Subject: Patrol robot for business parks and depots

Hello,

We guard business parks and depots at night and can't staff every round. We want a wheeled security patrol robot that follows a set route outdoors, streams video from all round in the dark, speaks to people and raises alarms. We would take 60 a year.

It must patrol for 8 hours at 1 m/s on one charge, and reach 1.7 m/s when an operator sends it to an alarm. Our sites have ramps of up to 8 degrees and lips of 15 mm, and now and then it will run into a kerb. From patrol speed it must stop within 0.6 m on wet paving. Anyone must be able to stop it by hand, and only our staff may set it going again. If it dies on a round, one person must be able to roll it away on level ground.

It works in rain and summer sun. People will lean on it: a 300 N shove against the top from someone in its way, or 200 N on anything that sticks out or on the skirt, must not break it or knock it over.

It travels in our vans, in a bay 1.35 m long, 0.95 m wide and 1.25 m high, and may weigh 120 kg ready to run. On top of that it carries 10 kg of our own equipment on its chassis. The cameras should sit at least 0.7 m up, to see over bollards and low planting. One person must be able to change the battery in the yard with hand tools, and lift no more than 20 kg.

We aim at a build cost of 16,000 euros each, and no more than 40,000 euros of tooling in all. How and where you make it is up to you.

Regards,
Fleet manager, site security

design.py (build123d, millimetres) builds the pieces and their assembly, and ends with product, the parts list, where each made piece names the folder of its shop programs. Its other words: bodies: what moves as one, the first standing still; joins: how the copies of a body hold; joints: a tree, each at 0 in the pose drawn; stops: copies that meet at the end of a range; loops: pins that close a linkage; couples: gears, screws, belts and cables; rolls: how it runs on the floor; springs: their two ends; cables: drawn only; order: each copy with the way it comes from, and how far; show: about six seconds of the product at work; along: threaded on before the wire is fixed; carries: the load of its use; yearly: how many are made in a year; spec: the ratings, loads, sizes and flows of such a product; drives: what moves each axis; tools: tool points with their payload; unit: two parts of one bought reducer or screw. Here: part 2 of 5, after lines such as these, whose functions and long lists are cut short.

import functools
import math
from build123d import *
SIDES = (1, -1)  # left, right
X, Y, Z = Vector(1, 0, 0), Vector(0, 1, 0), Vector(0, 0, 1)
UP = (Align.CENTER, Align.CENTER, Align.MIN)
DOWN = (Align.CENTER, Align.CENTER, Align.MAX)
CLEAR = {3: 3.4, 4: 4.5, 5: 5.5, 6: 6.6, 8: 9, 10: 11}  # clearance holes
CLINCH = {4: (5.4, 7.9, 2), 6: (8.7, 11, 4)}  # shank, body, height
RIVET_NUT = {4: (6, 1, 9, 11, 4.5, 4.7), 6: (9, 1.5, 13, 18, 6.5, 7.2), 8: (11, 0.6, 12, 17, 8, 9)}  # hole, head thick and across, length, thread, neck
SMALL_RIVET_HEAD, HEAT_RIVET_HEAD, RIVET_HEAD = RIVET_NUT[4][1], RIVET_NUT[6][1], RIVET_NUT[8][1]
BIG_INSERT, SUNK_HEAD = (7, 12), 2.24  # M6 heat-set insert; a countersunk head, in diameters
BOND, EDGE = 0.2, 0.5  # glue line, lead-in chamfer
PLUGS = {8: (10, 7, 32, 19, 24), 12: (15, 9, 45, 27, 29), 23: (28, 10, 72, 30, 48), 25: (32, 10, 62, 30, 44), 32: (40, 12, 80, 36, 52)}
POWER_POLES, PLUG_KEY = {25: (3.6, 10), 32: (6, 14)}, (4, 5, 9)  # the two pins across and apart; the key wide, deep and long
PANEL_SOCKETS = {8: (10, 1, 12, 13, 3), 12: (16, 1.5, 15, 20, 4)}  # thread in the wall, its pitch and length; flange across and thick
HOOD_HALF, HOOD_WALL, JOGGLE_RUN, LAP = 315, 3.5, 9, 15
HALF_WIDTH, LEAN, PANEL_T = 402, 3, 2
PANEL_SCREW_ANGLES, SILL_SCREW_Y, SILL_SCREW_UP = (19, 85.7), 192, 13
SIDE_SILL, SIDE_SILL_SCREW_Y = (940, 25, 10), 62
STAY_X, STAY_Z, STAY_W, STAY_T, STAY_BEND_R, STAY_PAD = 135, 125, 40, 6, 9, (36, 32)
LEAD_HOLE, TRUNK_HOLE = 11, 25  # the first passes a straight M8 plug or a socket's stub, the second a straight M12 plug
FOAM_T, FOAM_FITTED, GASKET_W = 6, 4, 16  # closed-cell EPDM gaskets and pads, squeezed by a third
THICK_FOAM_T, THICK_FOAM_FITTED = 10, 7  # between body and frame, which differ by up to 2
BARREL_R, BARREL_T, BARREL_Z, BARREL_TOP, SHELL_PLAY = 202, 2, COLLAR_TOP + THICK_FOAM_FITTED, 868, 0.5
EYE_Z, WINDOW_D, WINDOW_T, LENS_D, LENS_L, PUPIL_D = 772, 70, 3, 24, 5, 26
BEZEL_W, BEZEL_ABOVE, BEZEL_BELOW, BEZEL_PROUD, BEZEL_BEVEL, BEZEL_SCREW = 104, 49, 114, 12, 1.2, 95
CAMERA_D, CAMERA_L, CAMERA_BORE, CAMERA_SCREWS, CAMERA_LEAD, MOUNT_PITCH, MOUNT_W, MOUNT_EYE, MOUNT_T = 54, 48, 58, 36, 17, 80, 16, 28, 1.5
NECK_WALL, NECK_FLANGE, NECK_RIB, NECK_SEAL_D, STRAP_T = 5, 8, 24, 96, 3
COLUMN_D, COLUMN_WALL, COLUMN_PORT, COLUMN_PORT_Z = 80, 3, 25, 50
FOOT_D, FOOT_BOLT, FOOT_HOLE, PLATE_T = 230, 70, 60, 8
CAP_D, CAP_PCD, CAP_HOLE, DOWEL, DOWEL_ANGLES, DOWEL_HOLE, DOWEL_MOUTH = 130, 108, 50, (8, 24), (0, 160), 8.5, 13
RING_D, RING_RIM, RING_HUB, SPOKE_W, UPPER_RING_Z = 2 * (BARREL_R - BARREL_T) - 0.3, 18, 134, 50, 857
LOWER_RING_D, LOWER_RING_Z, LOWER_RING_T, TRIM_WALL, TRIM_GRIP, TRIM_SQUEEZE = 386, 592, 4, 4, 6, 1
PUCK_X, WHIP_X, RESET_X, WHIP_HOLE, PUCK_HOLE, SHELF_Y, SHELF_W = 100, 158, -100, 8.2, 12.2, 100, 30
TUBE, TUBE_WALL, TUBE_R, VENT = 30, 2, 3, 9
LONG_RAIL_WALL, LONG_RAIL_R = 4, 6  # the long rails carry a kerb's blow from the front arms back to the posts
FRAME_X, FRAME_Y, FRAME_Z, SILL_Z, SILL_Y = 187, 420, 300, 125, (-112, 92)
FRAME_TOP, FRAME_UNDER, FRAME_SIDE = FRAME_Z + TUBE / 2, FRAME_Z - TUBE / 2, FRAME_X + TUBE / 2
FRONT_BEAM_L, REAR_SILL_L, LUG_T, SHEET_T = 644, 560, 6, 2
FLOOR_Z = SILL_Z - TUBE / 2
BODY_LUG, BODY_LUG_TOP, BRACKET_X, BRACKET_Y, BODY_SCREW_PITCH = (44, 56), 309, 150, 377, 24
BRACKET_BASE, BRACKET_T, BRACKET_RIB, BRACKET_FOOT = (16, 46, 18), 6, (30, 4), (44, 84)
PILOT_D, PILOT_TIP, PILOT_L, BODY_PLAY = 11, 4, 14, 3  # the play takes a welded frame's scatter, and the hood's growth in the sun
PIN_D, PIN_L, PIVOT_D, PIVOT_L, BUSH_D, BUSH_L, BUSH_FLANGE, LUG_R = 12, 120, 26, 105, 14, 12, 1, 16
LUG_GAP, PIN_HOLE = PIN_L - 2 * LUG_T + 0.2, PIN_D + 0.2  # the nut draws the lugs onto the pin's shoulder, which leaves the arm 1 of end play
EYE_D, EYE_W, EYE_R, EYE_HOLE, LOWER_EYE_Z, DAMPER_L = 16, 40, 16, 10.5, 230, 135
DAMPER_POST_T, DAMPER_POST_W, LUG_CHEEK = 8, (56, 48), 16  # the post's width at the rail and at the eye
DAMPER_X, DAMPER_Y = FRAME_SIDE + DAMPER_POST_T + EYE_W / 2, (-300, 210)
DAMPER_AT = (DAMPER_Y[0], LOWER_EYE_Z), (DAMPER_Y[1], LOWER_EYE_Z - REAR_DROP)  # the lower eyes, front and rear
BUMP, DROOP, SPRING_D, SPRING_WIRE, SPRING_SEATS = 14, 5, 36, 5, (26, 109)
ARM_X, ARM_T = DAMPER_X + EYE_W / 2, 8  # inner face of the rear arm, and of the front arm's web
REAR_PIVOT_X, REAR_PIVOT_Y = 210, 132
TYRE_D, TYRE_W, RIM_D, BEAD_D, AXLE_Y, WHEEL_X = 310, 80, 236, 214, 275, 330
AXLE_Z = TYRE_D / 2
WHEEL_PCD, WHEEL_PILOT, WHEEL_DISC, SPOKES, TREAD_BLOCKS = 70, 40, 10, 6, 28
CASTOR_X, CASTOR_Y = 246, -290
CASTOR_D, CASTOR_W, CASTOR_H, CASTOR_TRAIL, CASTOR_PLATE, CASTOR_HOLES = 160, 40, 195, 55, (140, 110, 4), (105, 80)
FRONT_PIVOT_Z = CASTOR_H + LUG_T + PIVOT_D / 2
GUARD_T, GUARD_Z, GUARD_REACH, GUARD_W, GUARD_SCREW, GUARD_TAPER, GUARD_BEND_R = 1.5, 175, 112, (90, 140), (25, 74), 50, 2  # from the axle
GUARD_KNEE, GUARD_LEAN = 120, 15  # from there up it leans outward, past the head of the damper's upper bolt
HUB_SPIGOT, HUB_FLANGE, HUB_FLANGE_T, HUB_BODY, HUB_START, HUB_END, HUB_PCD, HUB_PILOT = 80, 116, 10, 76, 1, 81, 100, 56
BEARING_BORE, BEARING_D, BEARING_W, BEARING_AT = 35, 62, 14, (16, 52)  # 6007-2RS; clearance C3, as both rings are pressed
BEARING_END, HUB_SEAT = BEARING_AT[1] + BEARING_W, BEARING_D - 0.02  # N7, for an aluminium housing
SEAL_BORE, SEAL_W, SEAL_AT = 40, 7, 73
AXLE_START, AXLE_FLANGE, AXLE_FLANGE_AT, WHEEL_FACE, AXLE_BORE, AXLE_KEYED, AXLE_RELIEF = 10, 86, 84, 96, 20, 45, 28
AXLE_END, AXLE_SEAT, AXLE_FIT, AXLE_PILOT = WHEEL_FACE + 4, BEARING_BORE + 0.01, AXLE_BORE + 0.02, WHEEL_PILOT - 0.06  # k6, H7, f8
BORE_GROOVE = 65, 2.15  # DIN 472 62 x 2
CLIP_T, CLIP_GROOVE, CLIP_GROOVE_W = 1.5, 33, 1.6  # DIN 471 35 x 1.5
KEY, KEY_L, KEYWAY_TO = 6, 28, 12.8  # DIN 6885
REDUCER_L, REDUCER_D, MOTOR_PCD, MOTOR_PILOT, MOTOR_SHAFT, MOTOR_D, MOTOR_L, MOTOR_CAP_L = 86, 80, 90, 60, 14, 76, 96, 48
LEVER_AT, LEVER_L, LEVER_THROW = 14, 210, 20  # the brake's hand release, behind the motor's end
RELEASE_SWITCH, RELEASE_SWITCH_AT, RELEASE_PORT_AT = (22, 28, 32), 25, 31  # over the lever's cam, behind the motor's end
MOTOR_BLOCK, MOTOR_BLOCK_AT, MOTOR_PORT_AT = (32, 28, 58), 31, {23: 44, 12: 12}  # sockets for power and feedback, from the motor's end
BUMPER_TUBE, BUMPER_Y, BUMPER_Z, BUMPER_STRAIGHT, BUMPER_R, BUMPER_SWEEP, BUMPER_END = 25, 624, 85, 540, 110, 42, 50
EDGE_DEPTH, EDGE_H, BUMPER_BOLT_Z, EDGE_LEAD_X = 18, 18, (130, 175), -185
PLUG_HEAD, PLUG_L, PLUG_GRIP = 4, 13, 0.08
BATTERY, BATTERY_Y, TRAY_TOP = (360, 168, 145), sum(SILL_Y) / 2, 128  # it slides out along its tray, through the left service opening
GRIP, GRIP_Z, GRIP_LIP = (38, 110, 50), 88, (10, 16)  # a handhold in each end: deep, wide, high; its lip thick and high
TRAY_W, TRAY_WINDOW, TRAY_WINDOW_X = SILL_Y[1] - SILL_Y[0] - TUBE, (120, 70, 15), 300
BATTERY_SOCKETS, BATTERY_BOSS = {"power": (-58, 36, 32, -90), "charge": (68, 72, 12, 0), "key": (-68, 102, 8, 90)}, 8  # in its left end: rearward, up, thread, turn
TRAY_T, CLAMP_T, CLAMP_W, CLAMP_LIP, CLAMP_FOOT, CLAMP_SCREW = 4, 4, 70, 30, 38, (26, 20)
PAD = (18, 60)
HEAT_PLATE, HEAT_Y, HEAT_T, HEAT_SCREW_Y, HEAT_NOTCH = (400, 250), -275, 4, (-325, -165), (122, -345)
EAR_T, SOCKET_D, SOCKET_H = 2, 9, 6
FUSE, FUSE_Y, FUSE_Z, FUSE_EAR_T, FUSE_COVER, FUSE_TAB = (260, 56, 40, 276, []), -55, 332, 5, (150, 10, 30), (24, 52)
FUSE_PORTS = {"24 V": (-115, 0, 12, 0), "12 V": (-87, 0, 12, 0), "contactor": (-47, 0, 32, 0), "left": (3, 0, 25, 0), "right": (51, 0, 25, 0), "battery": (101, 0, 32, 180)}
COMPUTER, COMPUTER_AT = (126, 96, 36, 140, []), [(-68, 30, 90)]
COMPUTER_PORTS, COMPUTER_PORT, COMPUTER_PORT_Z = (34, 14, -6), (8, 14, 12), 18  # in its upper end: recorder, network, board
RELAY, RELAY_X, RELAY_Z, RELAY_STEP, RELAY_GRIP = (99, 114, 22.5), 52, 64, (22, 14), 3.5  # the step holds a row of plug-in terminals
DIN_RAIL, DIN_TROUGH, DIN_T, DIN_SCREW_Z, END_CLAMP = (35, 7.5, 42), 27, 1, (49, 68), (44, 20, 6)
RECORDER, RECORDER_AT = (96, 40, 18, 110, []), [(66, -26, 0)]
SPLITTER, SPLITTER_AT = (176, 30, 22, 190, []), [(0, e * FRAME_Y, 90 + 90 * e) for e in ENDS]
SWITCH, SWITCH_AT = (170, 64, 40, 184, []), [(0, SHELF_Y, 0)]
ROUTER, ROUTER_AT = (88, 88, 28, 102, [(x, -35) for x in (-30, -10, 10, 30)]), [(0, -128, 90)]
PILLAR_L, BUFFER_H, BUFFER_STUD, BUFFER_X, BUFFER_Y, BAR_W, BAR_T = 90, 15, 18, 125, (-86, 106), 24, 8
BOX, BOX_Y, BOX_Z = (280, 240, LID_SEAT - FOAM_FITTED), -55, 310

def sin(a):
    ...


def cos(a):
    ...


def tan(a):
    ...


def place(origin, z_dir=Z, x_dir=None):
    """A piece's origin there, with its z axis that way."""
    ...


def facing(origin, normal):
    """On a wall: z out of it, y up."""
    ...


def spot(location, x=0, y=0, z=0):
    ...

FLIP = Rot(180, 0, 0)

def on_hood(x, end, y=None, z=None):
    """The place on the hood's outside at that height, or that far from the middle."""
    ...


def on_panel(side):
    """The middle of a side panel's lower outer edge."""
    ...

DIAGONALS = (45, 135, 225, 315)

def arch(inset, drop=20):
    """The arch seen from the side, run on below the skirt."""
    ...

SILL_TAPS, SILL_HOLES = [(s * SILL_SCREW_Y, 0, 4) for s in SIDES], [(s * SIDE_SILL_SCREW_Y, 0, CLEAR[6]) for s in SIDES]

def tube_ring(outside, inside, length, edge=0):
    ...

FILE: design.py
def make_lens_window():
    """Clear acrylic in its middle."""
    with BuildPart() as disc:
        Cylinder(PUPIL_D / 2, WINDOW_T, align=UP)
    return disc.part


def make_camera():
    """Infrared board camera in its can."""
    with BuildPart() as camera:
        Cylinder(CAMERA_D / 2, CAMERA_L, align=UP)
        chamfer(camera.edges().filter_by(GeomType.CIRCLE), 2)
        with Locations((0, 0, CAMERA_L)):
            Cylinder(LENS_D / 2, LENS_L, align=UP)
            with Locations((0, 0, LENS_L)):
                Cone(4, LENS_D / 2 - 2, 3, align=DOWN, mode=Mode.SUBTRACT)
        chamfer(camera.faces().sort_by(Axis.Z)[-1].outer_wire().edges(), 1)
        with GridLocations(0, CAMERA_SCREWS, 1, 2):
            Cylinder(1.5, 8, align=UP, mode=Mode.SUBTRACT)
    return camera.part


MOUNT_FACE = -BARREL_T - 0.16  # where a flat foot meets the barrel's inside
BRACKET_DEPTH = CAMERA_L + LENS_L + 1 - (BEZEL_PROUD - WINDOW_T) + MOUNT_FACE
BRACKET_SPAN, MOUNT_L = CAMERA_BORE + 2, MOUNT_PITCH + 14


def bent_strip(points, thickness, radius, width):
    """A strip along z, bent through these corners of its middle line."""
    with BuildPart() as strip:
        with BuildSketch():
            with BuildLine():
                FilletPolyline(*points, radius=radius + thickness / 2)
            trace(line_width=thickness)
        extrude(amount=width / 2, both=True)
    return strip.part


def make_camera_strap():
    with BuildPart() as strap:
        with BuildSketch():
            RectangleRounded(MOUNT_W, MOUNT_L, 2)
            Circle(MOUNT_EYE / 2)  # round the hole for the camera's plug
            with GridLocations(0, MOUNT_PITCH, 1, 2):
                Circle(CLEAR[4] / 2, mode=Mode.SUBTRACT)
            with GridLocations(0, CAMERA_SCREWS, 1, 2):
                Circle(CLEAR[3] / 2, mode=Mode.SUBTRACT)
            Circle(CAMERA_LEAD / 2, mode=Mode.SUBTRACT)
        extrude(amount=-STRAP_T)
    return strap.part


def hat_line():
    foot, web, leg = -MOUNT_T / 2, -BRACKET_DEPTH - MOUNT_T / 2, (BRACKET_SPAN + MOUNT_T) / 2
    return [(-MOUNT_L / 2, foot), (-leg, foot), (-leg, web), (leg, web), (leg, foot), (MOUNT_L / 2, foot)]


def make_camera_bracket():
    with BuildPart() as bracket:
        add(Plane.YZ * bent_strip(hat_line(), MOUNT_T, MOUNT_T, MOUNT_W))
        with GridLocations(0, MOUNT_PITCH, 1, 2):
            Hole(CLEAR[4] / 2, 5)
        with Locations((0, 0, -BRACKET_DEPTH)):
            Cylinder(MOUNT_EYE / 2, MOUNT_T, align=DOWN)
            Hole(CAMERA_LEAD / 2, 5)
            with GridLocations(0, CAMERA_SCREWS, 1, 2):
                Hole(CLEAR[3] / 2, 5)
    return bracket.part


COLUMN_Z = FRAME_TOP + RIVET_HEAD + PLATE_T
COLUMN_L = UPPER_RING_Z - PLATE_T - COLUMN_Z


def make_column():
    with BuildPart() as column:
        add(tube_ring(COLUMN_D, COLUMN_D - 2 * COLUMN_WALL, COLUMN_L))
        with Locations(place((0, COLUMN_D / 2, COLUMN_PORT_Z), Y)):
            Cylinder(COLUMN_PORT / 2, 20, mode=Mode.SUBTRACT)
    return column.part


def plate(outline, thickness, holes=()):
    """A flat piece: its outline, less round holes (x, y, diameter)."""
    with BuildPart() as flat:
        with BuildSketch():
            add(outline)
            for x, y, d in holes:
                with Locations((x, y)):
                    Circle(d / 2, mode=Mode.SUBTRACT)
        extrude(amount=thickness)
    return flat.part


def rounded(length, width, radius):
    with BuildSketch() as outline:
        RectangleRounded(length, width, radius)
    return outline.sketch


def square(x, y, d, at=(0, 0)):
    return [(at[0] + i * x, at[1] + j * y, d) for i in SIDES for j in SIDES]


def on_circle(pcd, d, at=(0, 0)):
    return [(at[0] + pcd / 2 * cos(a), at[1] + pcd / 2 * sin(a), d) for a in DIAGONALS]


def make_column_foot():
    return plate(Circle(FOOT_D / 2), PLATE_T, [(0, 0, FOOT_HOLE), *square(FOOT_BOLT, FOOT_BOLT, CLEAR[8])])


def ears(unit, spots, d):
    return [(x + s * unit[3] / 2 * cos(turn), y + s * unit[3] / 2 * sin(turn), d) for x, y, turn in spots for s in SIDES]


DOWELS = [(CAP_PCD / 2 * cos(a), CAP_PCD / 2 * sin(a), DOWEL[0]) for a in DOWEL_ANGLES]  # uneven, so that the turret fits one way only
RING_TAPS = [*ears(SWITCH, SWITCH_AT, 4), *ears(ROUTER, ROUTER_AT, 4)]


def make_column_cap():
    return plate(Circle(CAP_D / 2), PLATE_T, [(0, 0, CAP_HOLE), *on_circle(CAP_PCD, 6), *DOWELS])


def spider(d, shelf=False):
    """A rim on four spokes."""
    with BuildSketch() as windows:
        Circle(d / 2 - RING_RIM)
        Circle(RING_HUB / 2, mode=Mode.SUBTRACT)
        with PolarLocations(0, 2, angular_range=180):
            Rectangle(d, SPOKE_W, mode=Mode.SUBTRACT)
        if shelf:
            with Locations((0, SHELF_Y)):
                Rectangle(d, SHELF_W, mode=Mode.SUBTRACT)
        fillet(windows.vertices(), 5)
    with BuildSketch() as ring:
        Circle(d / 2)
        add(windows.sketch, mode=Mode.SUBTRACT)
    return ring.sketch


def make_lower_ring():
    return plate(spider(LOWER_RING_D), LOWER_RING_T, [(0, 0, COLUMN_D + 0.3)])


def make_ring_trim():
    """Rubber on the lower ring's rim: its round nose leads the barrel in and takes up what that is out of round"""
    inside, outside, height = LOWER_RING_D / 2 - TRIM_GRIP, BARREL_R - BARREL_T + TRIM_SQUEEZE, LOWER_RING_T + 2 * TRIM_WALL
    with BuildPart() as trim:
        with BuildSketch(Plane.XZ) as section:
            with Locations((inside, -TRIM_WALL)):
                Rectangle(outside - inside, height, align=Align.MIN)
            fillet(section.vertices().group_by(Axis.X)[-1], height / 2 - 0.5)
            with Locations((inside, 0)):
                Rectangle(TRIM_GRIP, LOWER_RING_T, align=Align.MIN, mode=Mode.SUBTRACT)
        revolve(axis=Axis.Z)
    return trim.part


def make_upper_ring():
    """The barrel is drawn round it and welded to it, which makes its mouth round"""
    with BuildPart() as ring:
        add(plate(spider(RING_D, shelf=True), PLATE_T, [(0, 0, CAP_HOLE), *on_circle(CAP_PCD, CLEAR[6]), *RING_TAPS, (PUCK_X, 0, PUCK_HOLE), (RESET_X, 0, socket_hole(8)),
                                                        *[(s * WHIP_X, 0, WHIP_HOLE) for s in SIDES]]))
        with Locations(*[Pos(x, y) * FLIP for x, y, _ in DOWELS]):
            CounterSinkHole(DOWEL_HOLE / 2, DOWEL_MOUTH / 2, counter_sink_angle=90)
        for a in DIAGONALS:
            with Locations(place((RING_D / 2 * cos(a), RING_D / 2 * sin(a), PLATE_T / 2), (cos(a), sin(a), 0), Z)):
                Cylinder(2, 2 * RING_RIM + 2, mode=Mode.SUBTRACT)
    return ring.part


# ---------------------------------------------------------------- frame

def tube(length, holes, wall=TUBE_WALL, radius=TUBE_R):
    """Square tube along x, with holes (x, diameter) in its top wall."""
    with BuildPart() as bar:
        with BuildSketch(Plane.YZ):
            RectangleRounded(TUBE, TUBE, radius)
            RectangleRounded(TUBE - 2 * wall, TUBE - 2 * wall, radius - wall, mode=Mode.SUBTRACT)
        extrude(amount=length / 2, both=True)
        for x, d in holes:
            with Locations((x, 0, TUBE / 2)):
                Cylinder(d / 2, 4 * wall, mode=Mode.SUBTRACT)
    return bar.part


SPLITTER_HOLES = [(s * SPLITTER[3] / 2, RIVET_NUT[4][0]) for s in SIDES]
BUMPER_POST_Z, POST_Z = (FLOOR_Z + FRAME_UNDER) / 2, (FLOOR_Z + TUBE + FRAME_UNDER) / 2
TUBES = {  # length, holes
    "long rail": (2 * FRAME_Y - TUBE, [(y, RIVET_NUT[6][0]) for y in HEAT_SCREW_Y]),
    "front beam": (FRONT_BEAM_L, SPLITTER_HOLES),
    "rear beam": (2 * FRAME_SIDE, SPLITTER_HOLES),
    "column beam": (2 * FRAME_X - TUBE, [(s * FOOT_BOLT, RIVET_NUT[8][0]) for s in SIDES]),
    "post": (FRAME_UNDER - SILL_Z - TUBE / 2, [(0, VENT)]),
    "front sill": (2 * FRAME_SIDE, []),
    "rear sill": (REAR_SILL_L, []),
    "bumper post": (FRAME_UNDER - FLOOR_Z, [(z - BUMPER_POST_Z, RIVET_NUT[8][0]) for z in BUMPER_BOLT_Z]),
}


def make_long_rail():
    return tube(*TUBES["long rail"], LONG_RAIL_WALL, LONG_RAIL_R)


def make_front_beam():
    return tube(*TUBES["front beam"])


def make_rear_beam():
    return tube(*TUBES["rear beam"])


def make_column_beam():
    return tube(*TUBES["column beam"])


def make_post():
    return tube(*TUBES["post"])


def make_front_sill():
    return tube(*TUBES["front sill"])


def make_rear_sill():
    return tube(*TUBES["rear sill"])


def make_bumper_post():
    return tube(*TUBES["bumper post"])


def outline_round(*circles):
    """The outline of a belt round circles (x, y, radius), listed anticlockwise."""
    leaves = []
    for (x0, y0, r0), (x1, y1, r1) in zip(circles, circles[1:] + circles[:1]):
        leaves.append(math.degrees(math.atan2(y1 - y0, x1 - x0) - math.acos((r0 - r1) / math.hypot(x1 - x0, y1 - y0))))
    with BuildSketch() as outline:
        with BuildLine():
            for k, (x, y, r) in enumerate(circles):
                x1, y1, r1 = circles[(k + 1) % len(circles)]
                CenterArc((x, y), r, leaves[k - 1], (leaves[k] - leaves[k - 1]) % 360)
                Line((x + r * cos(leaves[k]), y + r * sin(leaves[k])), (x1 + r1 * cos(leaves[k]), y1 + r1 * sin(leaves[k])))
        make_face()
    return outline.sketch


# Lugs and arm plates are drawn as seen from the left: x is the robot's y, y its height.

def make_front_lug():
    """Stands under the front beam, with a cheek up its face that takes a kerb's blow."""
    with BuildSketch() as outline:
        add(outline_round((-FRAME_Y, FRONT_PIVOT_Z, LUG_R), (TUBE / 2 - TUBE_R - 4 - FRAME_Y, FRAME_Z + 4, 4), (4 - TUBE / 2 - LUG_CHEEK - FRAME_Y, FRAME_Z + 4, 4)))
        with Locations((-FRAME_Y, FRAME_Z)):
            Rectangle(TUBE, TUBE, mode=Mode.SUBTRACT)
    return plate(outline.sketch, LUG_T, [(-FRAME_Y, FRONT_PIVOT_Z, PIN_HOLE)])


def make_rear_lug():
    """Saddles the rear sill."""
    with BuildSketch() as outline:
        add(outline_round((REAR_PIVOT_Y, AXLE_Z, LUG_R), (SILL_Y[1] - 8, SILL_Z + TUBE / 2 + 10, 4), (SILL_Y[1] - 8, FLOOR_Z + 7, 4), (SILL_Y[1] + TUBE / 2 + 8, FLOOR_Z + 7, 4)))
        with Locations((SILL_Y[1], SILL_Z)):
            Rectangle(TUBE, TUBE, mode=Mode.SUBTRACT)
    return plate(outline.sketch, LUG_T, [(REAR_PIVOT_Y, AXLE_Z, PIN_HOLE)])


DAMPER_POST_HOLES = [(0, LOWER_EYE_Z + DAMPER_L, EYE_HOLE)]


def make_damper_post():
    foot, head = (w / 2 for w in DAMPER_POST_W)
    return plate(outline_round((0, LOWER_EYE_Z + DAMPER_L, head), (3 - foot, FRAME_UNDER + 10, 3), (foot - 3, FRAME_UNDER + 10, 3)), DAMPER_POST_T, DAMPER_POST_HOLES)


FRAME_CORNER = FRAME_X - TUBE / 2, FRAME_Y - TUBE / 2
BODY_SCREW_Y, PILOT_Y = (BRACKET_Y + s * BODY_SCREW_PITCH / 2 for s in SIDES)


def make_body_lug():
    """A level gusset in a corner of the frame, on which the body stands. Its origin is that corner."""
    (width, length), (x, y) = BODY_LUG, FRAME_CORNER
    with BuildSketch() as outline:
        Polygon((6, 0), (width, 0), (width, length - 10), (width - 10, length), (0, length), (0, 6), align=None)
    return plate(outline.sketch, LUG_T, [(x - BRACKET_X, y - BODY_SCREW_Y, 6 + BODY_PLAY), (x - BRACKET_X, y - PILOT_Y, PILOT_D + BODY_PLAY)])


def make_body_bracket():
    """Bonded under the hood's shoulder, on a fixture with the lugs' holes. Its pilot finds the lug, and a screw from below draws it down."""
    with BuildPart() as foot:
        extrude(Plane.YZ * arch(HOOD_WALL + BOND), amount=BRACKET_FOOT[0] / 2, both=True)
        extrude(Plane.YZ * arch(HOOD_WALL + BOND + 4, 30), amount=BRACKET_FOOT[0], both=True, mode=Mode.SUBTRACT)
        with Locations((0, BRACKET_Y, FRAME_TOP)):
            Box(200, BRACKET_FOOT[1], 300, align=UP, mode=Mode.INTERSECT)
    with BuildPart() as bracket:
        with Locations((0, BRACKET_Y, BODY_LUG_TOP)):
            Box(*BRACKET_BASE, align=UP)
            Box(BRACKET_T, BRACKET_BASE[1], 200, align=UP)
            Box(*BRACKET_RIB, 200, align=UP)
        extrude(Plane.YZ * arch(HOOD_WALL + BOND + 2), amount=BRACKET_FOOT[0], both=True, mode=Mode.INTERSECT)
        add(foot.part)
        with Locations((0, PILOT_Y, BODY_LUG_TOP)):
            add(turned((0, 0), (0, -PILOT_L), (PILOT_TIP / 2, -PILOT_L), (PILOT_D / 2, -LUG_T), (PILOT_D / 2, 0)))
        with Locations((0, BODY_SCREW_Y, BODY_LUG_TOP)):
            Cylinder(BIG_INSERT[0] / 2, BIG_INSERT[1] + 1.5, align=UP, mode=Mode.SUBTRACT)
    return bracket.part


STAY_SEAT, STAY_FACE = on_hood(0, 1, z=STAY_Z), HOOD_WALL + THICK_FOAM_FITTED


def stay_line():
    root = FRAME_Y + TUBE / 2 + STAY_T / 2
    return [(root, FRAME_Z + 8), (root, FRAME_Z - 30), *[spot(STAY_SEAT, 0, up, -STAY_FACE - STAY_T / 2)[1:] for up in (24, -36)]]


def make_skirt_stay():
    """Backs the skirt and ends 12 below it: pushed hard from behind, the robot lands on the front pair."""
    with BuildPart() as stay:
        add(Plane.YZ * bent_strip(stay_line(), STAY_T, STAY_BEND_R, STAY_W))
    return stay.part


def make_skirt_pad():
    """The skirt wedges onto it as the body comes down."""
    return plate(rounded(*STAY_PAD, 3), THICK_FOAM_T)


CLAMP_X, CLAMP_H = BATTERY[0] / 2 + FOAM_FITTED, BATTERY[2] + FOAM_FITTED
CLAMP_SCREWS = square(CLAMP_X + CLAMP_SCREW[0], CLAMP_SCREW[1], CLINCH[6][0])
TRAY, TRAY_DRAINS = Pos(0, BATTERY_Y, TRAY_TOP), [(x, y, 12) for x in (-120, 0, 120) for y in (-70, 70)]
SILLS = [on_panel(s) * Pos(0, SILL_SCREW_UP, -PANEL_T) for s in SIDES]
SILL_SCREWS = [sill * Pos(x, y) for sill in SILLS for x, y, _ in SILL_HOLES]
LIP_HOLES = [TRAY.inverse() * p * Pos(0, 0, -SIDE_SILL[2]) for p in SILL_SCREWS]
BAR_TAPS = [(0, BOX_Z - y, 6) for y in BUFFER_Y]


def tray_line():
    x, _, z = spot(TRAY.inverse() * SILLS[0], 0, -SIDE_SILL[1] / 2, -SIDE_SILL[2] - TRAY_T / 2)
    knee = x + (z + TRAY_T / 2) * tan(LEAN)
    return [(-x, z), (-knee, -TRAY_T / 2), (knee, -TRAY_T / 2), (x, z)]


def make_battery_tray():
    """Runs out to both sides, where it carries the battery to the opening; its lips hold the side sills."""
    with BuildPart() as runner:
        add(Plane.XZ * bent_strip(tray_line(), TRAY_T, TRAY_T, TRAY_W))
        with BuildSketch():
            with GridLocations(2 * TRAY_WINDOW_X, 0, 2, 1):
                RectangleRounded(*TRAY_WINDOW)
            for x, y, d in CLAMP_SCREWS + TRAY_DRAINS:
                with Locations((x, y)):
                    Circle(d / 2)
        extrude(amount=-TRAY_T, mode=Mode.SUBTRACT)
        with Locations(*LIP_HOLES):
            Cylinder(CLINCH[6][0] / 2, 3 * TRAY_T, mode=Mode.SUBTRACT)
    return runner.part


def make_box_bar():
    return plate(Pos(0, BOX_Z - sum(BUFFER_Y) / 2) * RectangleRounded(BAR_W, BUFFER_Y[1] - BUFFER_Y[0] + BAR_W, 4), BAR_T, BAR_TAPS)


TAB_TAPS = [(0, FUSE_Z, 5)]


def make_fuse_tab():
    width, height = FUSE_TAB
    return plate(Pos(0, FUSE_Z + (width - height) / 2) * RectangleRounded(width, height, 4), LUG_T, TAB_TAPS)


def clamp_line():
    wall = CLAMP_T / 2
    return [(CLAMP_FOOT, wall), (wall, wall), (wall, CLAMP_H + wall), (-CLAMP_LIP, CLAMP_H + wall)]


def make_battery_clamp():
    with BuildPart() as clamp:
        add(Plane.XZ * bent_strip(clamp_line(), CLAMP_T, CLAMP_T, CLAMP_W))
        with Locations(*[(CLAMP_SCREW[0], s * CLAMP_SCREW[1]) for s in SIDES]):
            Hole(CLEAR[6] / 2, 5)
    return clamp.part


def make_battery_pad():
    return plate(rounded(*PAD, 2), FOAM_T)


# ---------------------------------------------------------------- bumper

def bumper_path(radius):
    """Half a line at that radius round the bends."""
    x, y = BUMPER_STRAIGHT / 2, BUMPER_Y - BUMPER_R
    bend = [(x + radius * sin(a), y + radius * cos(a)) for a in (0, BUMPER_SWEEP / 2, BUMPER_SWEEP)]
    return [*bend, (bend[2][0] + BUMPER_END * cos(BUMPER_SWEEP), bend[2][1] - BUMPER_END * sin(BUMPER_SWEEP))]


def along_bumper(section):
    a, b, c, d = bumper_path(BUMPER_R)
    with BuildPart() as bar:
        with BuildLine() as path:
            Line(a, (-a[0], a[1]))
            for s in SIDES:
                ThreePointArc(*[(s * x, y) for x, y in (a, b, c)])
                Line((s * c[0], c[1]), (s * d[0], d[1]))
        with BuildSketch(Plane((0, BUMPER_Y, 0), x_dir=Y, z_dir=X)):
            add(section)
        sweep(path=path.wire())
    return bar.part


def make_bumper_bar():
    inside = BUMPER_TUBE - 2 * TUBE_WALL
    with BuildSketch() as section:
        RectangleRounded(BUMPER_TUBE, BUMPER_TUBE, TUBE_R)
        RectangleRounded(inside, inside, TUBE_R - TUBE_WALL, mode=Mode.SUBTRACT)
    with BuildPart() as bar:
        add(along_bumper(section.sketch))
        with Locations(place((EDGE_LEAD_X, BUMPER_Y, 0), Y)):  # for the strip's lead
            Hole(LEAD_HOLE / 2, BUMPER_TUBE)
    return bar.part


def make_contact_strip():
    """Rubber safety edge with its switch inside. It is flush with the bar's top, so that on a ramp the bar skids first."""
    with BuildSketch() as section:
        with Locations(((BUMPER_TUBE + EDGE_DEPTH) / 2, (BUMPER_TUBE - EDGE_H) / 2)):
            Rectangle(EDGE_DEPTH, EDGE_H)
        fillet(section.vertices().group_by(Axis.X)[-1], 7)
    return along_bumper(section.sketch)


def make_tube_plug():
    """Its four ribs are sold oversize and fold back like barbs; they are drawn as fitted."""
    inside = BUMPER_TUBE - 2 * TUBE_WALL + PLUG_GRIP
    with BuildPart() as plug:
        with BuildSketch():
            RectangleRounded(BUMPER_TUBE, BUMPER_TUBE, TUBE_R)
        extrude(amount=PLUG_HEAD)
        fillet(plug.edges().group_by(Axis.Z)[-1], 1.6)
        Box(inside - 2.4, inside - 2.4, PLUG_L, align=DOWN)
        with BuildSketch(*[Plane.XY.offset(-3 * k) for k in range(1, 5)]):
            RectangleRounded(inside, inside, TUBE_R - TUBE_WALL + PLUG_GRIP / 2)
        extrude(amount=1)
        Box(inside - 5.6, inside - 5.6, PLUG_L, align=DOWN, mode=Mode.SUBTRACT)
    return plug.part


def make_bumper_stay():
    """Passes under the skirt."""
    front, back, low, high = FRAME_Y - 16, BUMPER_Y - BUMPER_TUBE / 2, BUMPER_Z - 11, BUMPER_Z + 10
    with BuildSketch() as outline:
        Polygon((front, low), (back, low), (back, high), (FRAME_Y + 75, high), (FRAME_Y + 16, BUMPER_BOLT_Z[1] + 16), (front, BUMPER_BOLT_Z[1] + 16), align=None)
        fillet([v for v in outline.vertices() if v.X < back - 1], 8)
    return plate(outline.sketch, LUG_T, [(FRAME_Y, z, CLEAR[8]) for z in BUMPER_BOLT_Z])


# ---------------------------------------------------------------- suspension

def make_pivot_tube():
    return tube_ring(PIVOT_D, BUSH_D, PIVOT_L, BUSH_FLANGE)


def make_bush():
    """Sold oversize; drawn at the size that it takes from its H7 bore."""
    with BuildPart() as bush:
        Cylinder(10, BUSH_FLANGE, align=UP)
        Cylinder(BUSH_D / 2, BUSH_L - BUSH_FLANGE, align=DOWN)
        Hole(PIN_D / 2 + 0.02)
    return bush.part


GUARD_TAPS = [(AXLE_Y + s * GUARD_SCREW[0], AXLE_Z + GUARD_SCREW[1], 5) for s in SIDES]
REAR_ARM_HOLES = [(*DAMPER_AT[1], EYE_HOLE), *on_circle(HUB_PCD, CLEAR[6], (AXLE_Y, AXLE_Z))]
FRONT_WEB_HOLES = [(DAMPER_Y[0], LOWER_EYE_Z, EYE_HOLE)]
GUSSET = 60


def make_rear_arm():
    outline = outline_round((REAR_PIVOT_Y, AXLE_Z, 21), (AXLE_Y, AXLE_Z, HUB_FLANGE / 2 + 4), (*GUARD_TAPS[0][:2], 14), (DAMPER_Y[1], LOWER_EYE_Z, EYE_R))
    return plate(outline, ARM_T, [(REAR_PIVOT_Y, AXLE_Z, PIVOT_D + 0.3), (AXLE_Y, AXLE_Z, HUB_SPIGOT + 0.3), *REAR_ARM_HOLES, *GUARD_TAPS])


def make_gusset():
    with BuildSketch() as outline:
        Polygon((8, 0), (GUSSET, 0), (GUSSET, 6), (6, GUSSET), (0, GUSSET), (0, 8), align=None)
    return plate(outline.sketch, LUG_T)

def make_front_arm():
    """Seen from above, about the castor's swivel."""
    front, (length, width, _) = -FRAME_Y - CASTOR_Y - PIVOT_D / 2 - 4, CASTOR_PLATE
    with BuildSketch() as outline:
        Polygon(*[(s * x, y) for s in SIDES for x, y in [(PIVOT_L / 2 - 8, front), (width / 2, -length / 2), (width / 2, length / 2)][::s]], align=None)
        fillet(outline.vertices(), 8)
    return plate(outline.sketch, LUG_T, square(CASTOR_HOLES[1] / 2, CASTOR_HOLES[0] / 2, CLEAR[10]))


def make_front_web():
    base = CASTOR_H + LUG_T
    with BuildSketch() as outline:
        add(outline_round((DAMPER_Y[0], LOWER_EYE_Z, EYE_R), (-FRAME_Y + 6, base + PIVOT_D - 5, 2), (-FRAME_Y + 6, base + 2, 2), (CASTOR_Y + 60, base + 3, 3)))
        with Locations((-FRAME_Y, FRONT_PIVOT_Z)):
            Circle(PIVOT_D / 2, mode=Mode.SUBTRACT)
            Rectangle(PIVOT_D - 6, 2 * PIVOT_D, mode=Mode.SUBTRACT)
    return plate(outline.sketch, ARM_T, FRONT_WEB_HOLES)


def turned(*profile):
    """A round piece from its half section (radius, z)."""
    with BuildPart() as piece:
        with BuildSketch(Plane.XZ):
            Polygon(*profile, align=None)
        revolve(axis=Axis.Z)
    return piece.part


def with_eye(shank, z):
    with BuildPart() as piece:
        add(shank)
        with Locations(place((0, 0, z), X)):
            Cylinder(EYE_D / 2 + 4, EYE_W - 0.6)
            Cylinder(EYE_D / 2 + 0.03, EYE_W, mode=Mode.SUBTRACT)
    return piece.part


def make_damper_sleeve():
    """The bolt clamps it against its plate, and the eye turns on it."""
    return tube_ring(EYE_D, 10.2, EYE_W)


BUMP_RING, REBOUND_RING, GLAND_WALL = 8, 6, 6
CYLINDER_Z = SPRING_SEATS[0] + BUMP_RING + BUMP
PISTON_Z = CYLINDER_Z + GLAND_WALL + REBOUND_RING + DROOP


def make_damper_rod():
    seat = SPRING_SEATS[0]
    return with_eye(turned((0, 0), (7, 0), (7, seat - 4), (SPRING_D / 2, seat - 4), (SPRING_D / 2, seat), (4, seat), (4, PISTON_Z), (7.95, PISTON_Z), (7.95, PISTON_Z + 10), (0, PISTON_Z + 10)), 0)


def make_damper_body():
    seat, inside = SPRING_SEATS[1], CYLINDER_Z + GLAND_WALL
    return with_eye(turned((4.05, CYLINDER_Z), (11, CYLINDER_Z), (11, seat), (SPRING_D / 2, seat), (SPRING_D / 2, seat + 4), (7, seat + 4), (7, DAMPER_L), (0, DAMPER_L), (0, seat), (8, seat), (8, inside), (4.05, inside)), DAMPER_L)


def make_damper_spring():
    return tube_ring(SPRING_D, SPRING_D - 2 * SPRING_WIRE, SPRING_SEATS[1] - SPRING_SEATS[0])


def make_bump_ring():
    return tube_ring(20, 8, BUMP_RING)


def make_rebound_ring():
    return tube_ring(16, 8.4, REBOUND_RING)


def arm_angle(pivot, eye, squeeze):
    """How far a swing arm rises when its damper is shortened so much."""
    low, high = (eye[0] - pivot[0], eye[1] - pivot[1]), (eye[0] - pivot[0], eye[1] + DAMPER_L - pivot[1])
    a, b = math.hypot(*low), math.hypot(*high)
    between = lambda c: math.degrees(math.acos((a * a + b * b - c * c) / (2 * a * b)))
    return round(between(DAMPER_L) - between(DAMPER_L - squeeze), 2)


RACE_D, RACE_H, CASTOR_BOLT, CASTOR_HUB = 86, 14, 12, 59
CASTOR_AXLE = Location((-CASTOR_TRAIL, 0, CASTOR_D / 2 - CASTOR_H), (90, 0, 0))


def make_castor_plate():
    length, width, t = CASTOR_PLATE
    floor = 2 * t + RACE_H
    with BuildPart() as top:
        with Locations((0, 0, -t)):
            add(plate(rounded(length, width, 2.5 * t), t, square(CASTOR_HOLES[0] / 2, CASTOR_HOLES[1] / 2, CLEAR[10])))
            Cone(0.36 * RACE_D, 0.46 * RACE_D, 0.45 * RACE_H, rotation=(180, 0, 0), align=UP)  # upper ball race
        with Locations((0, 0, -floor / 2 - 0.2)):  # king pin, riveted under the fork
            Cylinder(CASTOR_BOLT / 2 + 1, floor + 0.4 - t)
        with Locations((0, 0, -floor - 0.2)):
            Cone(0.8 * CASTOR_BOLT + 1, 0.6 * CASTOR_BOLT, 0.3 * CASTOR_BOLT, rotation=(180, 0, 0), align=UP)
        Cylinder(0.8 * CASTOR_BOLT, t, mode=Mode.SUBTRACT)
    return top.part


def make_castor_fork():
    t = CASTOR_PLATE[2]
    crown = -t - RACE_H
    with BuildPart() as fork:
        with BuildSketch(Plane.YZ):  # bent sheet: a crown and two legs
            with Locations((0, crown - CASTOR_H)):
                RectangleRounded(CASTOR_HUB + 2 * t, 2 * CASTOR_H, 2.5 * t)
                RectangleRounded(CASTOR_HUB, 2 * CASTOR_H - 2 * t, 1.5 * t, mode=Mode.SUBTRACT)
        extrude(amount=2 * CASTOR_D, both=True)
        with BuildSketch(Plane.XZ):
            with Locations((-CASTOR_TRAIL, CASTOR_D / 2 - CASTOR_H)):
                Circle(1.3 * CASTOR_BOLT)
            with Locations((0, crown - RACE_H / 2)):
                Rectangle(RACE_D, RACE_H)
            make_hull()
        extrude(amount=CASTOR_D, both=True, mode=Mode.INTERSECT)
        with Locations((0, 0, crown)):  # lower ball race
            Cone(RACE_D / 2, 0.46 * RACE_D, RACE_H / 2, align=UP)
            Cylinder(CASTOR_BOLT / 2 + 1.1, 3 * RACE_H, mode=Mode.SUBTRACT)
        with Locations(CASTOR_AXLE):
            Cylinder(CASTOR_BOLT / 2, CASTOR_HUB + 2 * t + 1.6 * CASTOR_BOLT)
        for s in SIDES:  # bolt head and nut
            with BuildSketch(Plane((-CASTOR_TRAIL, s * (CASTOR_HUB / 2 + t), CASTOR_D / 2 - CASTOR_H), X, Y * s)):
                RegularPolygon(0.8 * CASTOR_BOLT, 6, major_radius=False)
            extrude(amount=0.65 * CASTOR_BOLT)
    return fork.part


def make_castor_wheel():
    with BuildPart() as wheel:
        with Locations(CASTOR_AXLE):
            Cylinder(CASTOR_D / 2, CASTOR_W)
            fillet(wheel.edges().filter_by(GeomType.CIRCLE), 0.16 * CASTOR_W)
            with Locations((0, 0, CASTOR_W / 2), (0, 0, -CASTOR_W / 2)):
                Cylinder(0.38 * CASTOR_D, 0.06 * CASTOR_W, mode=Mode.SUBTRACT)
                Cylinder(0.33 * CASTOR_D, 0.6 * CASTOR_W, mode=Mode.SUBTRACT)
            Cylinder(0.9 * CASTOR_BOLT + 2, CASTOR_HUB - 0.4)
            Cylinder(CASTOR_BOLT / 2 + 0.1, 2 * CASTOR_HUB, mode=Mode.SUBTRACT)
    return wheel.part


# ---------------------------------------------------------------- wheel drive: z runs outward along the axle

def make_hub_housing():
    flange, small, seat, ring, c = ARM_T + HUB_FLANGE_T, HUB_PILOT / 2, HUB_SEAT / 2, BORE_GROOVE[0] / 2, EDGE
    with BuildPart() as hub:
        add(turned((small + c, HUB_START), (HUB_SPIGOT / 2 - c, HUB_START), (HUB_SPIGOT / 2, HUB_START + c), (HUB_SPIGOT / 2, ARM_T), (HUB_FLANGE / 2, ARM_T), (HUB_FLANGE / 2, flange - c), (HUB_FLANGE / 2 - c, flange),
                   (HUB_BODY / 2, flange), (HUB_BODY / 2, HUB_END - 1), (HUB_BODY / 2 - 1, HUB_END), (seat + c, HUB_END), (seat, HUB_END - 1.5),
                   (seat, BEARING_END + BORE_GROOVE[1]), (ring, BEARING_END + BORE_GROOVE[1]), (ring, BEARING_END), (seat, BEARING_END), (seat, BEARING_AT[0]), (small, BEARING_AT[0]), (small, HUB_START + c)))
        with Locations(*[h[:2] for h in on_circle(HUB_PCD, 0)]):
            Hole(CLEAR[6] / 2)
    return hub.part


def make_axle():
    seat, bore, c, end = AXLE_SEAT / 2, AXLE_FIT / 2, EDGE, AXLE_END
    groove = (BEARING_AT[0] - CLIP_GROOVE_W, BEARING_AT[0])
    with BuildPart() as axle:
        add(turned((bore + c, AXLE_START), (seat - c, AXLE_START), (seat, AXLE_START + 1), (seat, groove[0]), (CLIP_GROOVE / 2, groove[0]), (CLIP_GROOVE / 2, groove[1]), (seat, groove[1]),
                   (seat, BEARING_END), (SEAL_BORE / 2 - c, BEARING_END), (SEAL_BORE / 2, BEARING_END + 1.5), (SEAL_BORE / 2, AXLE_FLANGE_AT), (AXLE_FLANGE / 2, AXLE_FLANGE_AT),
                   (AXLE_FLANGE / 2, WHEEL_FACE - c), (AXLE_FLANGE / 2 - c, WHEEL_FACE), (AXLE_PILOT / 2, WHEEL_FACE), (AXLE_PILOT / 2, end - c), (AXLE_PILOT / 2 - c, end),
                   (AXLE_RELIEF / 2, end), (AXLE_RELIEF / 2, AXLE_KEYED), (bore, AXLE_KEYED), (bore, AXLE_START + c)))
        with Locations((0, 0, AXLE_START)):
            Box(KEYWAY_TO, KEY, AXLE_KEYED - AXLE_START, align=(Align.MIN, Align.CENTER, Align.MIN), mode=Mode.SUBTRACT)
        with Locations(*[h[:2] for h in on_circle(WHEEL_PCD, 0)]):
            Hole(4)
    return axle.part


SPACER_L = BEARING_AT[1] - BEARING_AT[0] - BEARING_W
OUTER_SPACER, INNER_SPACER = (BEARING_D - 0.2, HUB_PILOT, SPACER_L, 0.3), (SEAL_BORE + 1, BEARING_BORE + 0.2, SPACER_L, 0.3)


def make_outer_spacer():
    return tube_ring(*OUTER_SPACER)


def make_inner_spacer():
    return tube_ring(*INNER_SPACER)


def make_bearing_outer():
    return tube_ring(BEARING_D, 43.1, BEARING_W, 0.5)


def make_bearing_inner():
    return tube_ring(43, BEARING_BORE, BEARING_W, 0.5)


def make_axle_cap():
    """Shuts the axle's bore. Like the shaft seal it is sold oversize, and drawn as fitted."""
    r = AXLE_RELIEF / 2
    return turned((0, SEAL_W), (r, SEAL_W), (r, 1), (r - 0.5, 0), (r - 2, 0), (r - 2, SEAL_W - 2), (0, SEAL_W - 2))


def make_shaft_seal():
    return turned((BEARING_D / 2, 0), (BEARING_D / 2, SEAL_W), (SEAL_BORE / 2 + 1, SEAL_W), (SEAL_BORE / 2, 2), (SEAL_BORE / 2 + 1, 1), (SEAL_BORE / 2 + 3, 1), (SEAL_BORE / 2 + 3, SEAL_W - 2), (BEARING_D / 2 - 2, SEAL_W - 2), (BEARING_D / 2 - 2, 0))


def circlip(outside, inside, thickness):
    with BuildPart() as clip:
        add(tube_ring(outside, inside, thickness))
        Box(outside, 5, 3 * thickness, align=(Align.MAX, Align.CENTER, Align.CENTER), mode=Mode.SUBTRACT)
    return clip.part


def key(width, length):
    """Parallel key along z, its middle at the origin."""
    with BuildPart() as bar:
        with BuildSketch(Plane.YZ):
            SlotOverall(length, width, rotation=90)
        extrude(amount=width / 2, both=True)
    return bar.part


AXLE_KEY_AT, MOTOR_KEY, MOTOR_KEY_AT = Pos(AXLE_BORE / 2 - 0.5, 0, 26), (5, 16), Pos(MOTOR_SHAFT / 2 - 0.5, 0, -70)
MOTOR_END = -REDUCER_L - MOTOR_L


def make_reducer_housing():
    with BuildPart() as case:
        with BuildSketch():
            RectangleRounded(90, 90, 12)
        extrude(amount=-10)
        Cylinder(REDUCER_D / 2 - 0.5, REDUCER_L, align=DOWN)
        with BuildSketch(Plane.XY.offset(-REDUCER_L)):
            RectangleRounded(REDUCER_D, REDUCER_D, 8)
        extrude(amount=16)
        Cylinder(HUB_PILOT / 2 - 0.02, 5, align=UP)
        add(turned((0, 5), (12.55, 5), (12.55, -8), (31, -8), (31, -58), (15.05, -58), (15.05, 3.5 - REDUCER_L), (MOTOR_PILOT / 2, 3.5 - REDUCER_L), (MOTOR_PILOT / 2, -REDUCER_L), (0, -REDUCER_L)), mode=Mode.SUBTRACT)
        with Locations(*[h[:2] for h in on_circle(HUB_PCD, 0)]):
            Cylinder(3, 10, align=DOWN, mode=Mode.SUBTRACT)
        with Locations(*[(x, y, -REDUCER_L) for x, y, _ in on_circle(MOTOR_PCD, 0)]):
            Cylinder(2.5, 12, align=UP, mode=Mode.SUBTRACT)
    return case.part


def make_reducer_output():
    """Planet carrier and output shaft."""
    with BuildPart() as carrier:
        add(turned((0, -40), (30.5, -40), (30.5, -8.1), (12.5, -8.1), (12.5, 7), (AXLE_BORE / 2, 7), (AXLE_BORE / 2, 42), (AXLE_BORE / 2 - 1, 43), (0, 43)))
        add(AXLE_KEY_AT * key(KEY, KEY_L), mode=Mode.SUBTRACT)
    return carrier.part


def make_reducer_input():
    """Sun pinion and its sleeve for the motor shaft."""
    with BuildPart() as sun:
        add(turned((0, -40.1), (8, -40.1), (8, -54), (19, -54), (19, -57.9), (15, -57.9), (15, -81), (MOTOR_SHAFT / 2 + 0.01, -81), (MOTOR_SHAFT / 2 + 0.01, -59), (0, -59)))
        with Locations((0, 0, -81)):
            Box(9.3, MOTOR_KEY[0], 22, align=(Align.MIN, Align.CENTER, Align.MIN), mode=Mode.SUBTRACT)
    return sun.part


MOTOR_PORTS = {d: place((0, (MOTOR_D + MOTOR_BLOCK[1]) / 2, MOTOR_END + z), Y) for d, z in MOTOR_PORT_AT.items()}
RELEASE_PORT = place((0, (MOTOR_D + RELEASE_SWITCH[1]) / 2, MOTOR_END - RELEASE_PORT_AT), Y)


def make_motor_stator():
    with BuildPart() as case:
        with Locations((0, 0, -REDUCER_L - 8)):
            add(plate(rounded(REDUCER_D, REDUCER_D, 8), 8, on_circle(MOTOR_PCD, CLEAR[5])))
        with Locations((0, 0, MOTOR_END)):
            Cylinder(MOTOR_D / 2, MOTOR_L, align=UP)
            Cylinder(MOTOR_PILOT / 2 - 0.02, MOTOR_L + 3, align=UP)
        with Locations((0, MOTOR_D / 2, MOTOR_END + MOTOR_BLOCK_AT)):
            Box(*MOTOR_BLOCK)
        add([seat * port(d) for d, seat in MOTOR_PORTS.items()], mode=Mode.SUBTRACT)
        Cylinder(7.55, 400, mode=Mode.SUBTRACT)
        with Locations((0, 0, MOTOR_END + 12)):
            Cylinder(21, MOTOR_L - 26, align=UP, mode=Mode.SUBTRACT)
    return case.part


def make_motor_rotor():
    """Shaft with its magnets, brake disc and code wheel."""
    e, front = MOTOR_END, -REDUCER_L - 14.1
    with BuildPart() as rotor:
        add(turned((0, -60), (6.5, -60), (7, -60.5), (7, -84), (7.5, -84), (7.5, front), (20.5, front), (20.5, e + 12.1), (7.5, e + 12.1), (7.5, e - 0.2), (27, e - 0.2), (27, e - 4.8),
                   (5, e - 4.8), (5, e - 35), (16, e - 35), (16, e - 36), (5, e - 36), (5, e - 40), (0, e - 40)))
        add(MOTOR_KEY_AT * key(*MOTOR_KEY), mode=Mode.SUBTRACT)
    return rotor.part


def make_motor_brake():
    e = MOTOR_END
    return turned((34, e), (34, e - 28), (6, e - 28), (6, e - 5), (28, e - 5), (28, e))


def make_motor_encoder():
    e = MOTOR_END - 28
    return turned((22, e), (22, e - 15), (0, e - 15), (0, e - 13), (6, e - 13), (6, e - 9), (17, e - 9), (17, e - 6), (6, e - 6), (6, e))


def make_motor_cap():
    e, r = MOTOR_END, MOTOR_D / 2
    return turned((r, e), (r, e - MOTOR_CAP_L + 3), (r - 3, e - MOTOR_CAP_L), (0, e - MOTOR_CAP_L), (0, e - MOTOR_CAP_L + 2), (r - 4, e - MOTOR_CAP_L + 2), (r - 2, e - MOTOR_CAP_L + 4), (r - 2, e))


def make_brake_lever():
    """The brake's hand release, reached under the tail's skirt. Pulled down, its cam lifts the springs and latches."""
    with BuildPart() as lever:
        with BuildSketch():
            Circle(MOTOR_D / 2 + 2.5)
            Rectangle(LEVER_L - 10, 12, align=(Align.MIN, Align.CENTER))
            Circle(MOTOR_D / 2 + 0.1, mode=Mode.SUBTRACT)
        extrude(amount=3, both=True)
        with Locations(place((LEVER_L, 0, 0), X)):  # grip
            add(turned((0, -50), (8, -50), (10, -5), (7, 0), (0, 0)))
    return lever.part


def make_release_switch():
    """Straddles the lever's cam, which forces its two contacts open before the springs lift. Inside"""
    with BuildPart() as switch:
        with Locations((0, MOTOR_D / 2, MOTOR_END - RELEASE_SWITCH_AT)):
            Box(*RELEASE_SWITCH)
        fillet(switch.edges().filter_by(Axis.Y), 2)
        with Locations((0, 0, MOTOR_END - LEVER_AT)):
            Cylinder(MOTOR_D / 2, 2 * MOTOR_CAP_L, mode=Mode.SUBTRACT)
            Cylinder(MOTOR_D / 2 + 2.6, 7, mode=Mode.SUBTRACT)
        add(RELEASE_PORT * port(8), mode=Mode.SUBTRACT)
    return switch.part


WHEEL_MID = WHEEL_X - ARM_X


def make_rim():
    """Cast 8-inch rim with paired spokes."""
    m, half, bead, lip, face = WHEEL_MID, TYRE_W / 2 - 7, BEAD_D / 2, RIM_D / 2, WHEEL_FACE + WHEEL_DISC
    with BuildPart() as rim:
        add(turned((bead - 4, m - half), (lip, m - half), (lip, m - half + 4), (bead, m - half + 4), (bead, m + half - 4), (lip, m + half - 4), (lip, m + half - 1), (lip - 2, m + half), (bead + 1, m + half), (bead - 4, m + half - 5)))
        with Locations((0, 0, m + half)):  # groove round the lip
            Torus((bead + lip) / 2, 1, mode=Mode.SUBTRACT)
        with BuildSketch(Plane.XY.offset(WHEEL_FACE)):
            Circle(AXLE_FLANGE / 2 + 4)
            with PolarLocations(0, SPOKES):
                for s in SIDES:
                    with Locations(Pos(72, s * 13) * Rot(0, 0, s * 9)):
                        Rectangle(80, 7)
            Circle(bead - 2, mode=Mode.INTERSECT)
        extrude(amount=WHEEL_DISC)
        with Locations((0, 0, face)):
            Cone(24, 20, 5, align=UP)
        with Locations((0, 0, WHEEL_FACE)):
            Cylinder(WHEEL_PILOT / 2 + 0.02, 6, align=UP, mode=Mode.SUBTRACT)
        with Locations(*[h[:2] for h in on_circle(WHEEL_PCD, 0)]):
            Hole(CLEAR[8] / 2)
    return rim.part


def make_tyre():
    r, half, seat = TYRE_D / 2, TYRE_W / 2, TYRE_W / 2 - 11
    with BuildPart() as tyre:
        with BuildSketch(Plane.XZ) as section:
            outside = [(BEAD_D / 2, seat), (RIM_D / 2 + 1, seat), (RIM_D / 2 + 8, half), (r, half)]
            Polygon(*[(x, WHEEL_MID + z) for x, z in outside], *[(x, WHEEL_MID - z) for x, z in outside[::-1]], align=None)
            fillet(section.vertices().group_by(Axis.X)[-1], 18)
            with Locations((BEAD_D / 2 + 10, WHEEL_MID)):  # air room
                RectangleRounded(TYRE_D - BEAD_D - 44, 2 * seat - 10, 14, mode=Mode.SUBTRACT)
        revolve(axis=Axis.Z)
        for k, s in enumerate(SIDES):  # staggered blocks
            with Locations((0, 0, WHEEL_MID + s * (half / 2 + 5))):
                with PolarLocations(r, TREAD_BLOCKS, start_angle=(k + 0.5) * 180 / TREAD_BLOCKS):
                    Box(12, 9, half - 2, mode=Mode.SUBTRACT)
    return tyre.part


GUARD_BOTTOM = GUARD_SCREW[1] - 11


def guard_line():
    return [(GUARD_T / 2, GUARD_BOTTOM), (GUARD_T / 2, GUARD_KNEE), (GUARD_T / 2 + (GUARD_Z - GUARD_KNEE) * tan(GUARD_LEAN), GUARD_Z), (GUARD_REACH, GUARD_Z)]


def make_mudguard():
    with BuildPart() as guard:
        add(Plane.ZY * bent_strip(guard_line(), GUARD_T, GUARD_BEND_R, GUARD_W[1]))
        with BuildSketch(Plane.XY.offset(-1)):
            for s in SIDES:
                Polygon(*[(s * x, y) for x, y in [(GUARD_W[0] / 2, GUARD_BOTTOM), (GUARD_W[1] / 2, GUARD_BOTTOM), (GUARD_W[1] / 2, GUARD_BOTTOM + GUARD_TAPER)][::s]], align=None)
            with Locations(*[(s * GUARD_SCREW[0], GUARD_SCREW[1]) for s in SIDES]):
                Circle(CLEAR[5] / 2)
        extrude(amount=5, mode=Mode.SUBTRACT)
    return guard.part


# ---------------------------------------------------------------- electrics

def poles(d, play=0):
    """A power socket's two pins, and the key that lets its plug in one way only."""
    (pin, apart), (width, depth, length) = POWER_POLES[d], PLUG_KEY
    with BuildPart() as pins:
        with BuildSketch(Plane.XY.offset(-PLUGS[d][1] - 1)):
            with GridLocations(apart, 0, 2, 1):
                Circle(pin / 2 + play)
            with Locations((0, d / 2 - depth / 4)):
                Rectangle(width + 2 * play, depth + 2 * play)
        extrude(amount=length + play)
    return pins.part


@functools.cache
def port(d):
    """What a sunk socket takes out of its unit."""
    with BuildPart() as bore:
        Cylinder(d / 2, PLUGS[d][1] + 1, align=DOWN)
        if d in POWER_POLES:
            add(poles(d), mode=Mode.SUBTRACT)
    return bore.part


def rear_port(depth):
    """The socket in the back of a fitting."""
    return Pos(0, 0, -depth) * FLIP


def top_ports(unit, ports):
    return [(Pos(x, y, unit[2]) * Rot(0, 0, turn), d) for x, y, d, turn in ports]


def socket_hole(d):
    return PANEL_SOCKETS[d][0] + 0.2


BATTERY_PORTS = [(facing((BATTERY[0] / 2 + BATTERY_BOSS, y, z), X) * Rot(0, 0, turn), d) for y, z, d, turn in BATTERY_SOCKETS.values()]


def make_battery():
    with BuildPart() as pack:
        Box(*BATTERY, align=UP)
        fillet(pack.edges().filter_by(Axis.Y).group_by(Axis.Z)[-1], CLAMP_T)
        with Locations(*[Rot(0, 0, a) * Pos((BATTERY[0] - GRIP[0]) / 2, 0, GRIP_Z) for a in (0, 180)]):  # handholds
            Box(*GRIP, align=UP, mode=Mode.SUBTRACT)
            with Locations(((GRIP[0] - GRIP_LIP[0]) / 2, 0, GRIP[2])):
                Box(GRIP_LIP[0], GRIP[1], GRIP_LIP[1], align=DOWN)
        for seat, d in BATTERY_PORTS:
            with Locations(seat):
                Cylinder(PLUGS[d][0] / 2, BATTERY_BOSS, align=DOWN)
                add(port(d), mode=Mode.SUBTRACT)
    return pack.part


def eared(unit, fins=0, ear=EAR_T):
    """A bought unit on two screw ears, with the outlets of its leads and any cooling ribs on top."""
    length, width, height, apart, outlets = unit
    with BuildPart() as case:
        add(plate(rounded(apart + 11, min(width, 22), 3), ear, ears(unit, [(0, 0, 0)], CLEAR[4])))
        with BuildSketch():
            RectangleRounded(length, width, 3)
        extrude(amount=height)
        if fins:
            with Locations((0, 9, height)):
                with GridLocations((length - 8) / fins, 0, fins, 1):
                    Box((length - 8) / fins / 2, width - 18, 10, mode=Mode.SUBTRACT)
        for x, y in outlets:
            with Locations((x, y, height)):
                Cylinder(SOCKET_D / 2, SOCKET_H, align=UP)
    return case.part


def ported(unit, ports, ear=EAR_T):
    """The same, with sunk circular sockets."""
    with BuildPart() as case:
        add(eared(unit, ear=ear))
        add([seat * port(d) for seat, d in top_ports(unit, ports)], mode=Mode.SUBTRACT)
    return case.part


def make_fuse_block():
    with BuildPart() as block:
        add(ported(FUSE, FUSE_PORTS.values(), FUSE_EAR_T))
        with GridLocations(FUSE[3], 0, 2, 1):
            Hole(CLEAR[5] / 2)
        with Locations((0, -FUSE[1] / 2, FUSE[2] / 2)):  # the fuses' cover, underneath, where no lead passes
            Box(*FUSE_COVER)
    return block.part


def make_recorder():
    with BuildPart() as case:
        add(eared(RECORDER))
        with Locations(((COMPUTER_PORT[0] - RECORDER[0]) / 2, 0, (RECORDER[2] + EAR_T) / 2)):
            Box(*COMPUTER_PORT, mode=Mode.SUBTRACT)
    return case.part


def make_din_rail():
    """Its back is y = 0."""
    width, height, length = DIN_RAIL
    with BuildPart() as rail:
        with BuildSketch():
            Rectangle(DIN_TROUGH, height, align=(Align.CENTER, Align.MIN))
            with Locations((0, height - DIN_T / 2)):
                Rectangle(width, DIN_T)
            with Locations((0, DIN_T)):
                Rectangle(DIN_TROUGH - 2 * DIN_T, height, align=(Align.CENTER, Align.MIN), mode=Mode.SUBTRACT)
        extrude(amount=length / 2, both=True)
        with Locations(*[place((0, 0, z - RELAY_Z), Y) for z in DIN_SCREW_Z]):
            Hole(CLEAR[4] / 2)
    return rail.part


def rail_module(size):
    """A block that hooks round the rail's two flanges."""
    width, height, length = DIN_RAIL
    with BuildPart() as module:
        with Locations((0, height - RELAY_GRIP + size[1] / 2)):
            Box(*size)
        with Locations((0, height - DIN_T / 2)):
            Box(width, DIN_T, length, mode=Mode.SUBTRACT)
        Box(width - 1.2, 2 * height, length, mode=Mode.SUBTRACT)
    return module.part


RELAY_FRONT = DIN_RAIL[1] - RELAY_GRIP + RELAY[1]


def make_safety_relay():
    with BuildPart() as relay:
        add(rail_module(RELAY))
        with Locations(*[(s * (RELAY[0] - RELAY_STEP[0]) / 2, RELAY_FRONT - RELAY_STEP[1] / 2) for s in SIDES]):
            Box(*RELAY_STEP, RELAY[2], mode=Mode.SUBTRACT)
    return relay.part


def make_computer():
    with BuildPart() as case:
        add(eared(COMPUTER, 11))
        with Locations(*[((COMPUTER_PORT[0] - COMPUTER[0]) / 2, y, COMPUTER_PORT_Z) for y in COMPUTER_PORTS]):
            Box(*COMPUTER_PORT, mode=Mode.SUBTRACT)
    return case.part


@functools.cache
def panel_socket(d):
    """Its flange stands on z = 0."""
    stem, _, tail, flange, t = PANEL_SOCKETS[d]
    floor = t - PLUGS[d][1] - 1
    return turned((0, -tail), (stem / 2, -tail), (stem / 2, 0), (flange / 2, 0), (flange / 2, t), (d / 2 + EDGE, t), (d / 2, t - EDGE), (d / 2, floor), (0, floor))


def plug_nut(d, height):
    across, length = PLUGS[d][:2]
    return [(0, -length), (d / 2 - EDGE, -length), (d / 2, EDGE - length), (d / 2, 0), (across / 2, 0), (across / 2, height)]


@functools.cache
def straight_plug(d):
    across, _, length, _, _ = PLUGS[d]
    with BuildPart() as plug:
        add(turned(*plug_nut(d, 0.7 * length), (0.3 * across, length), (0, length)))
        if d in POWER_POLES:
            add(poles(d, 0.1), mode=Mode.SUBTRACT)
    return plug.part


@functools.cache
def angled_plug(d):
    """Its lead leaves along y."""
    across, _, _, height, reach = PLUGS[d]
    with BuildPart() as plug:
        add(turned(*plug_nut(d, height + across / 2), (0, height + across / 2)))
        with Locations(place((0, 0, height), Y)):
            Cylinder(0.4 * across, reach, align=UP)
        if d in POWER_POLES:
            add(poles(d, 0.1), mode=Mode.SUBTRACT)
    return plug.part


def port_cap(d):
    return turned(*plug_nut(d, 5), (0, 5))
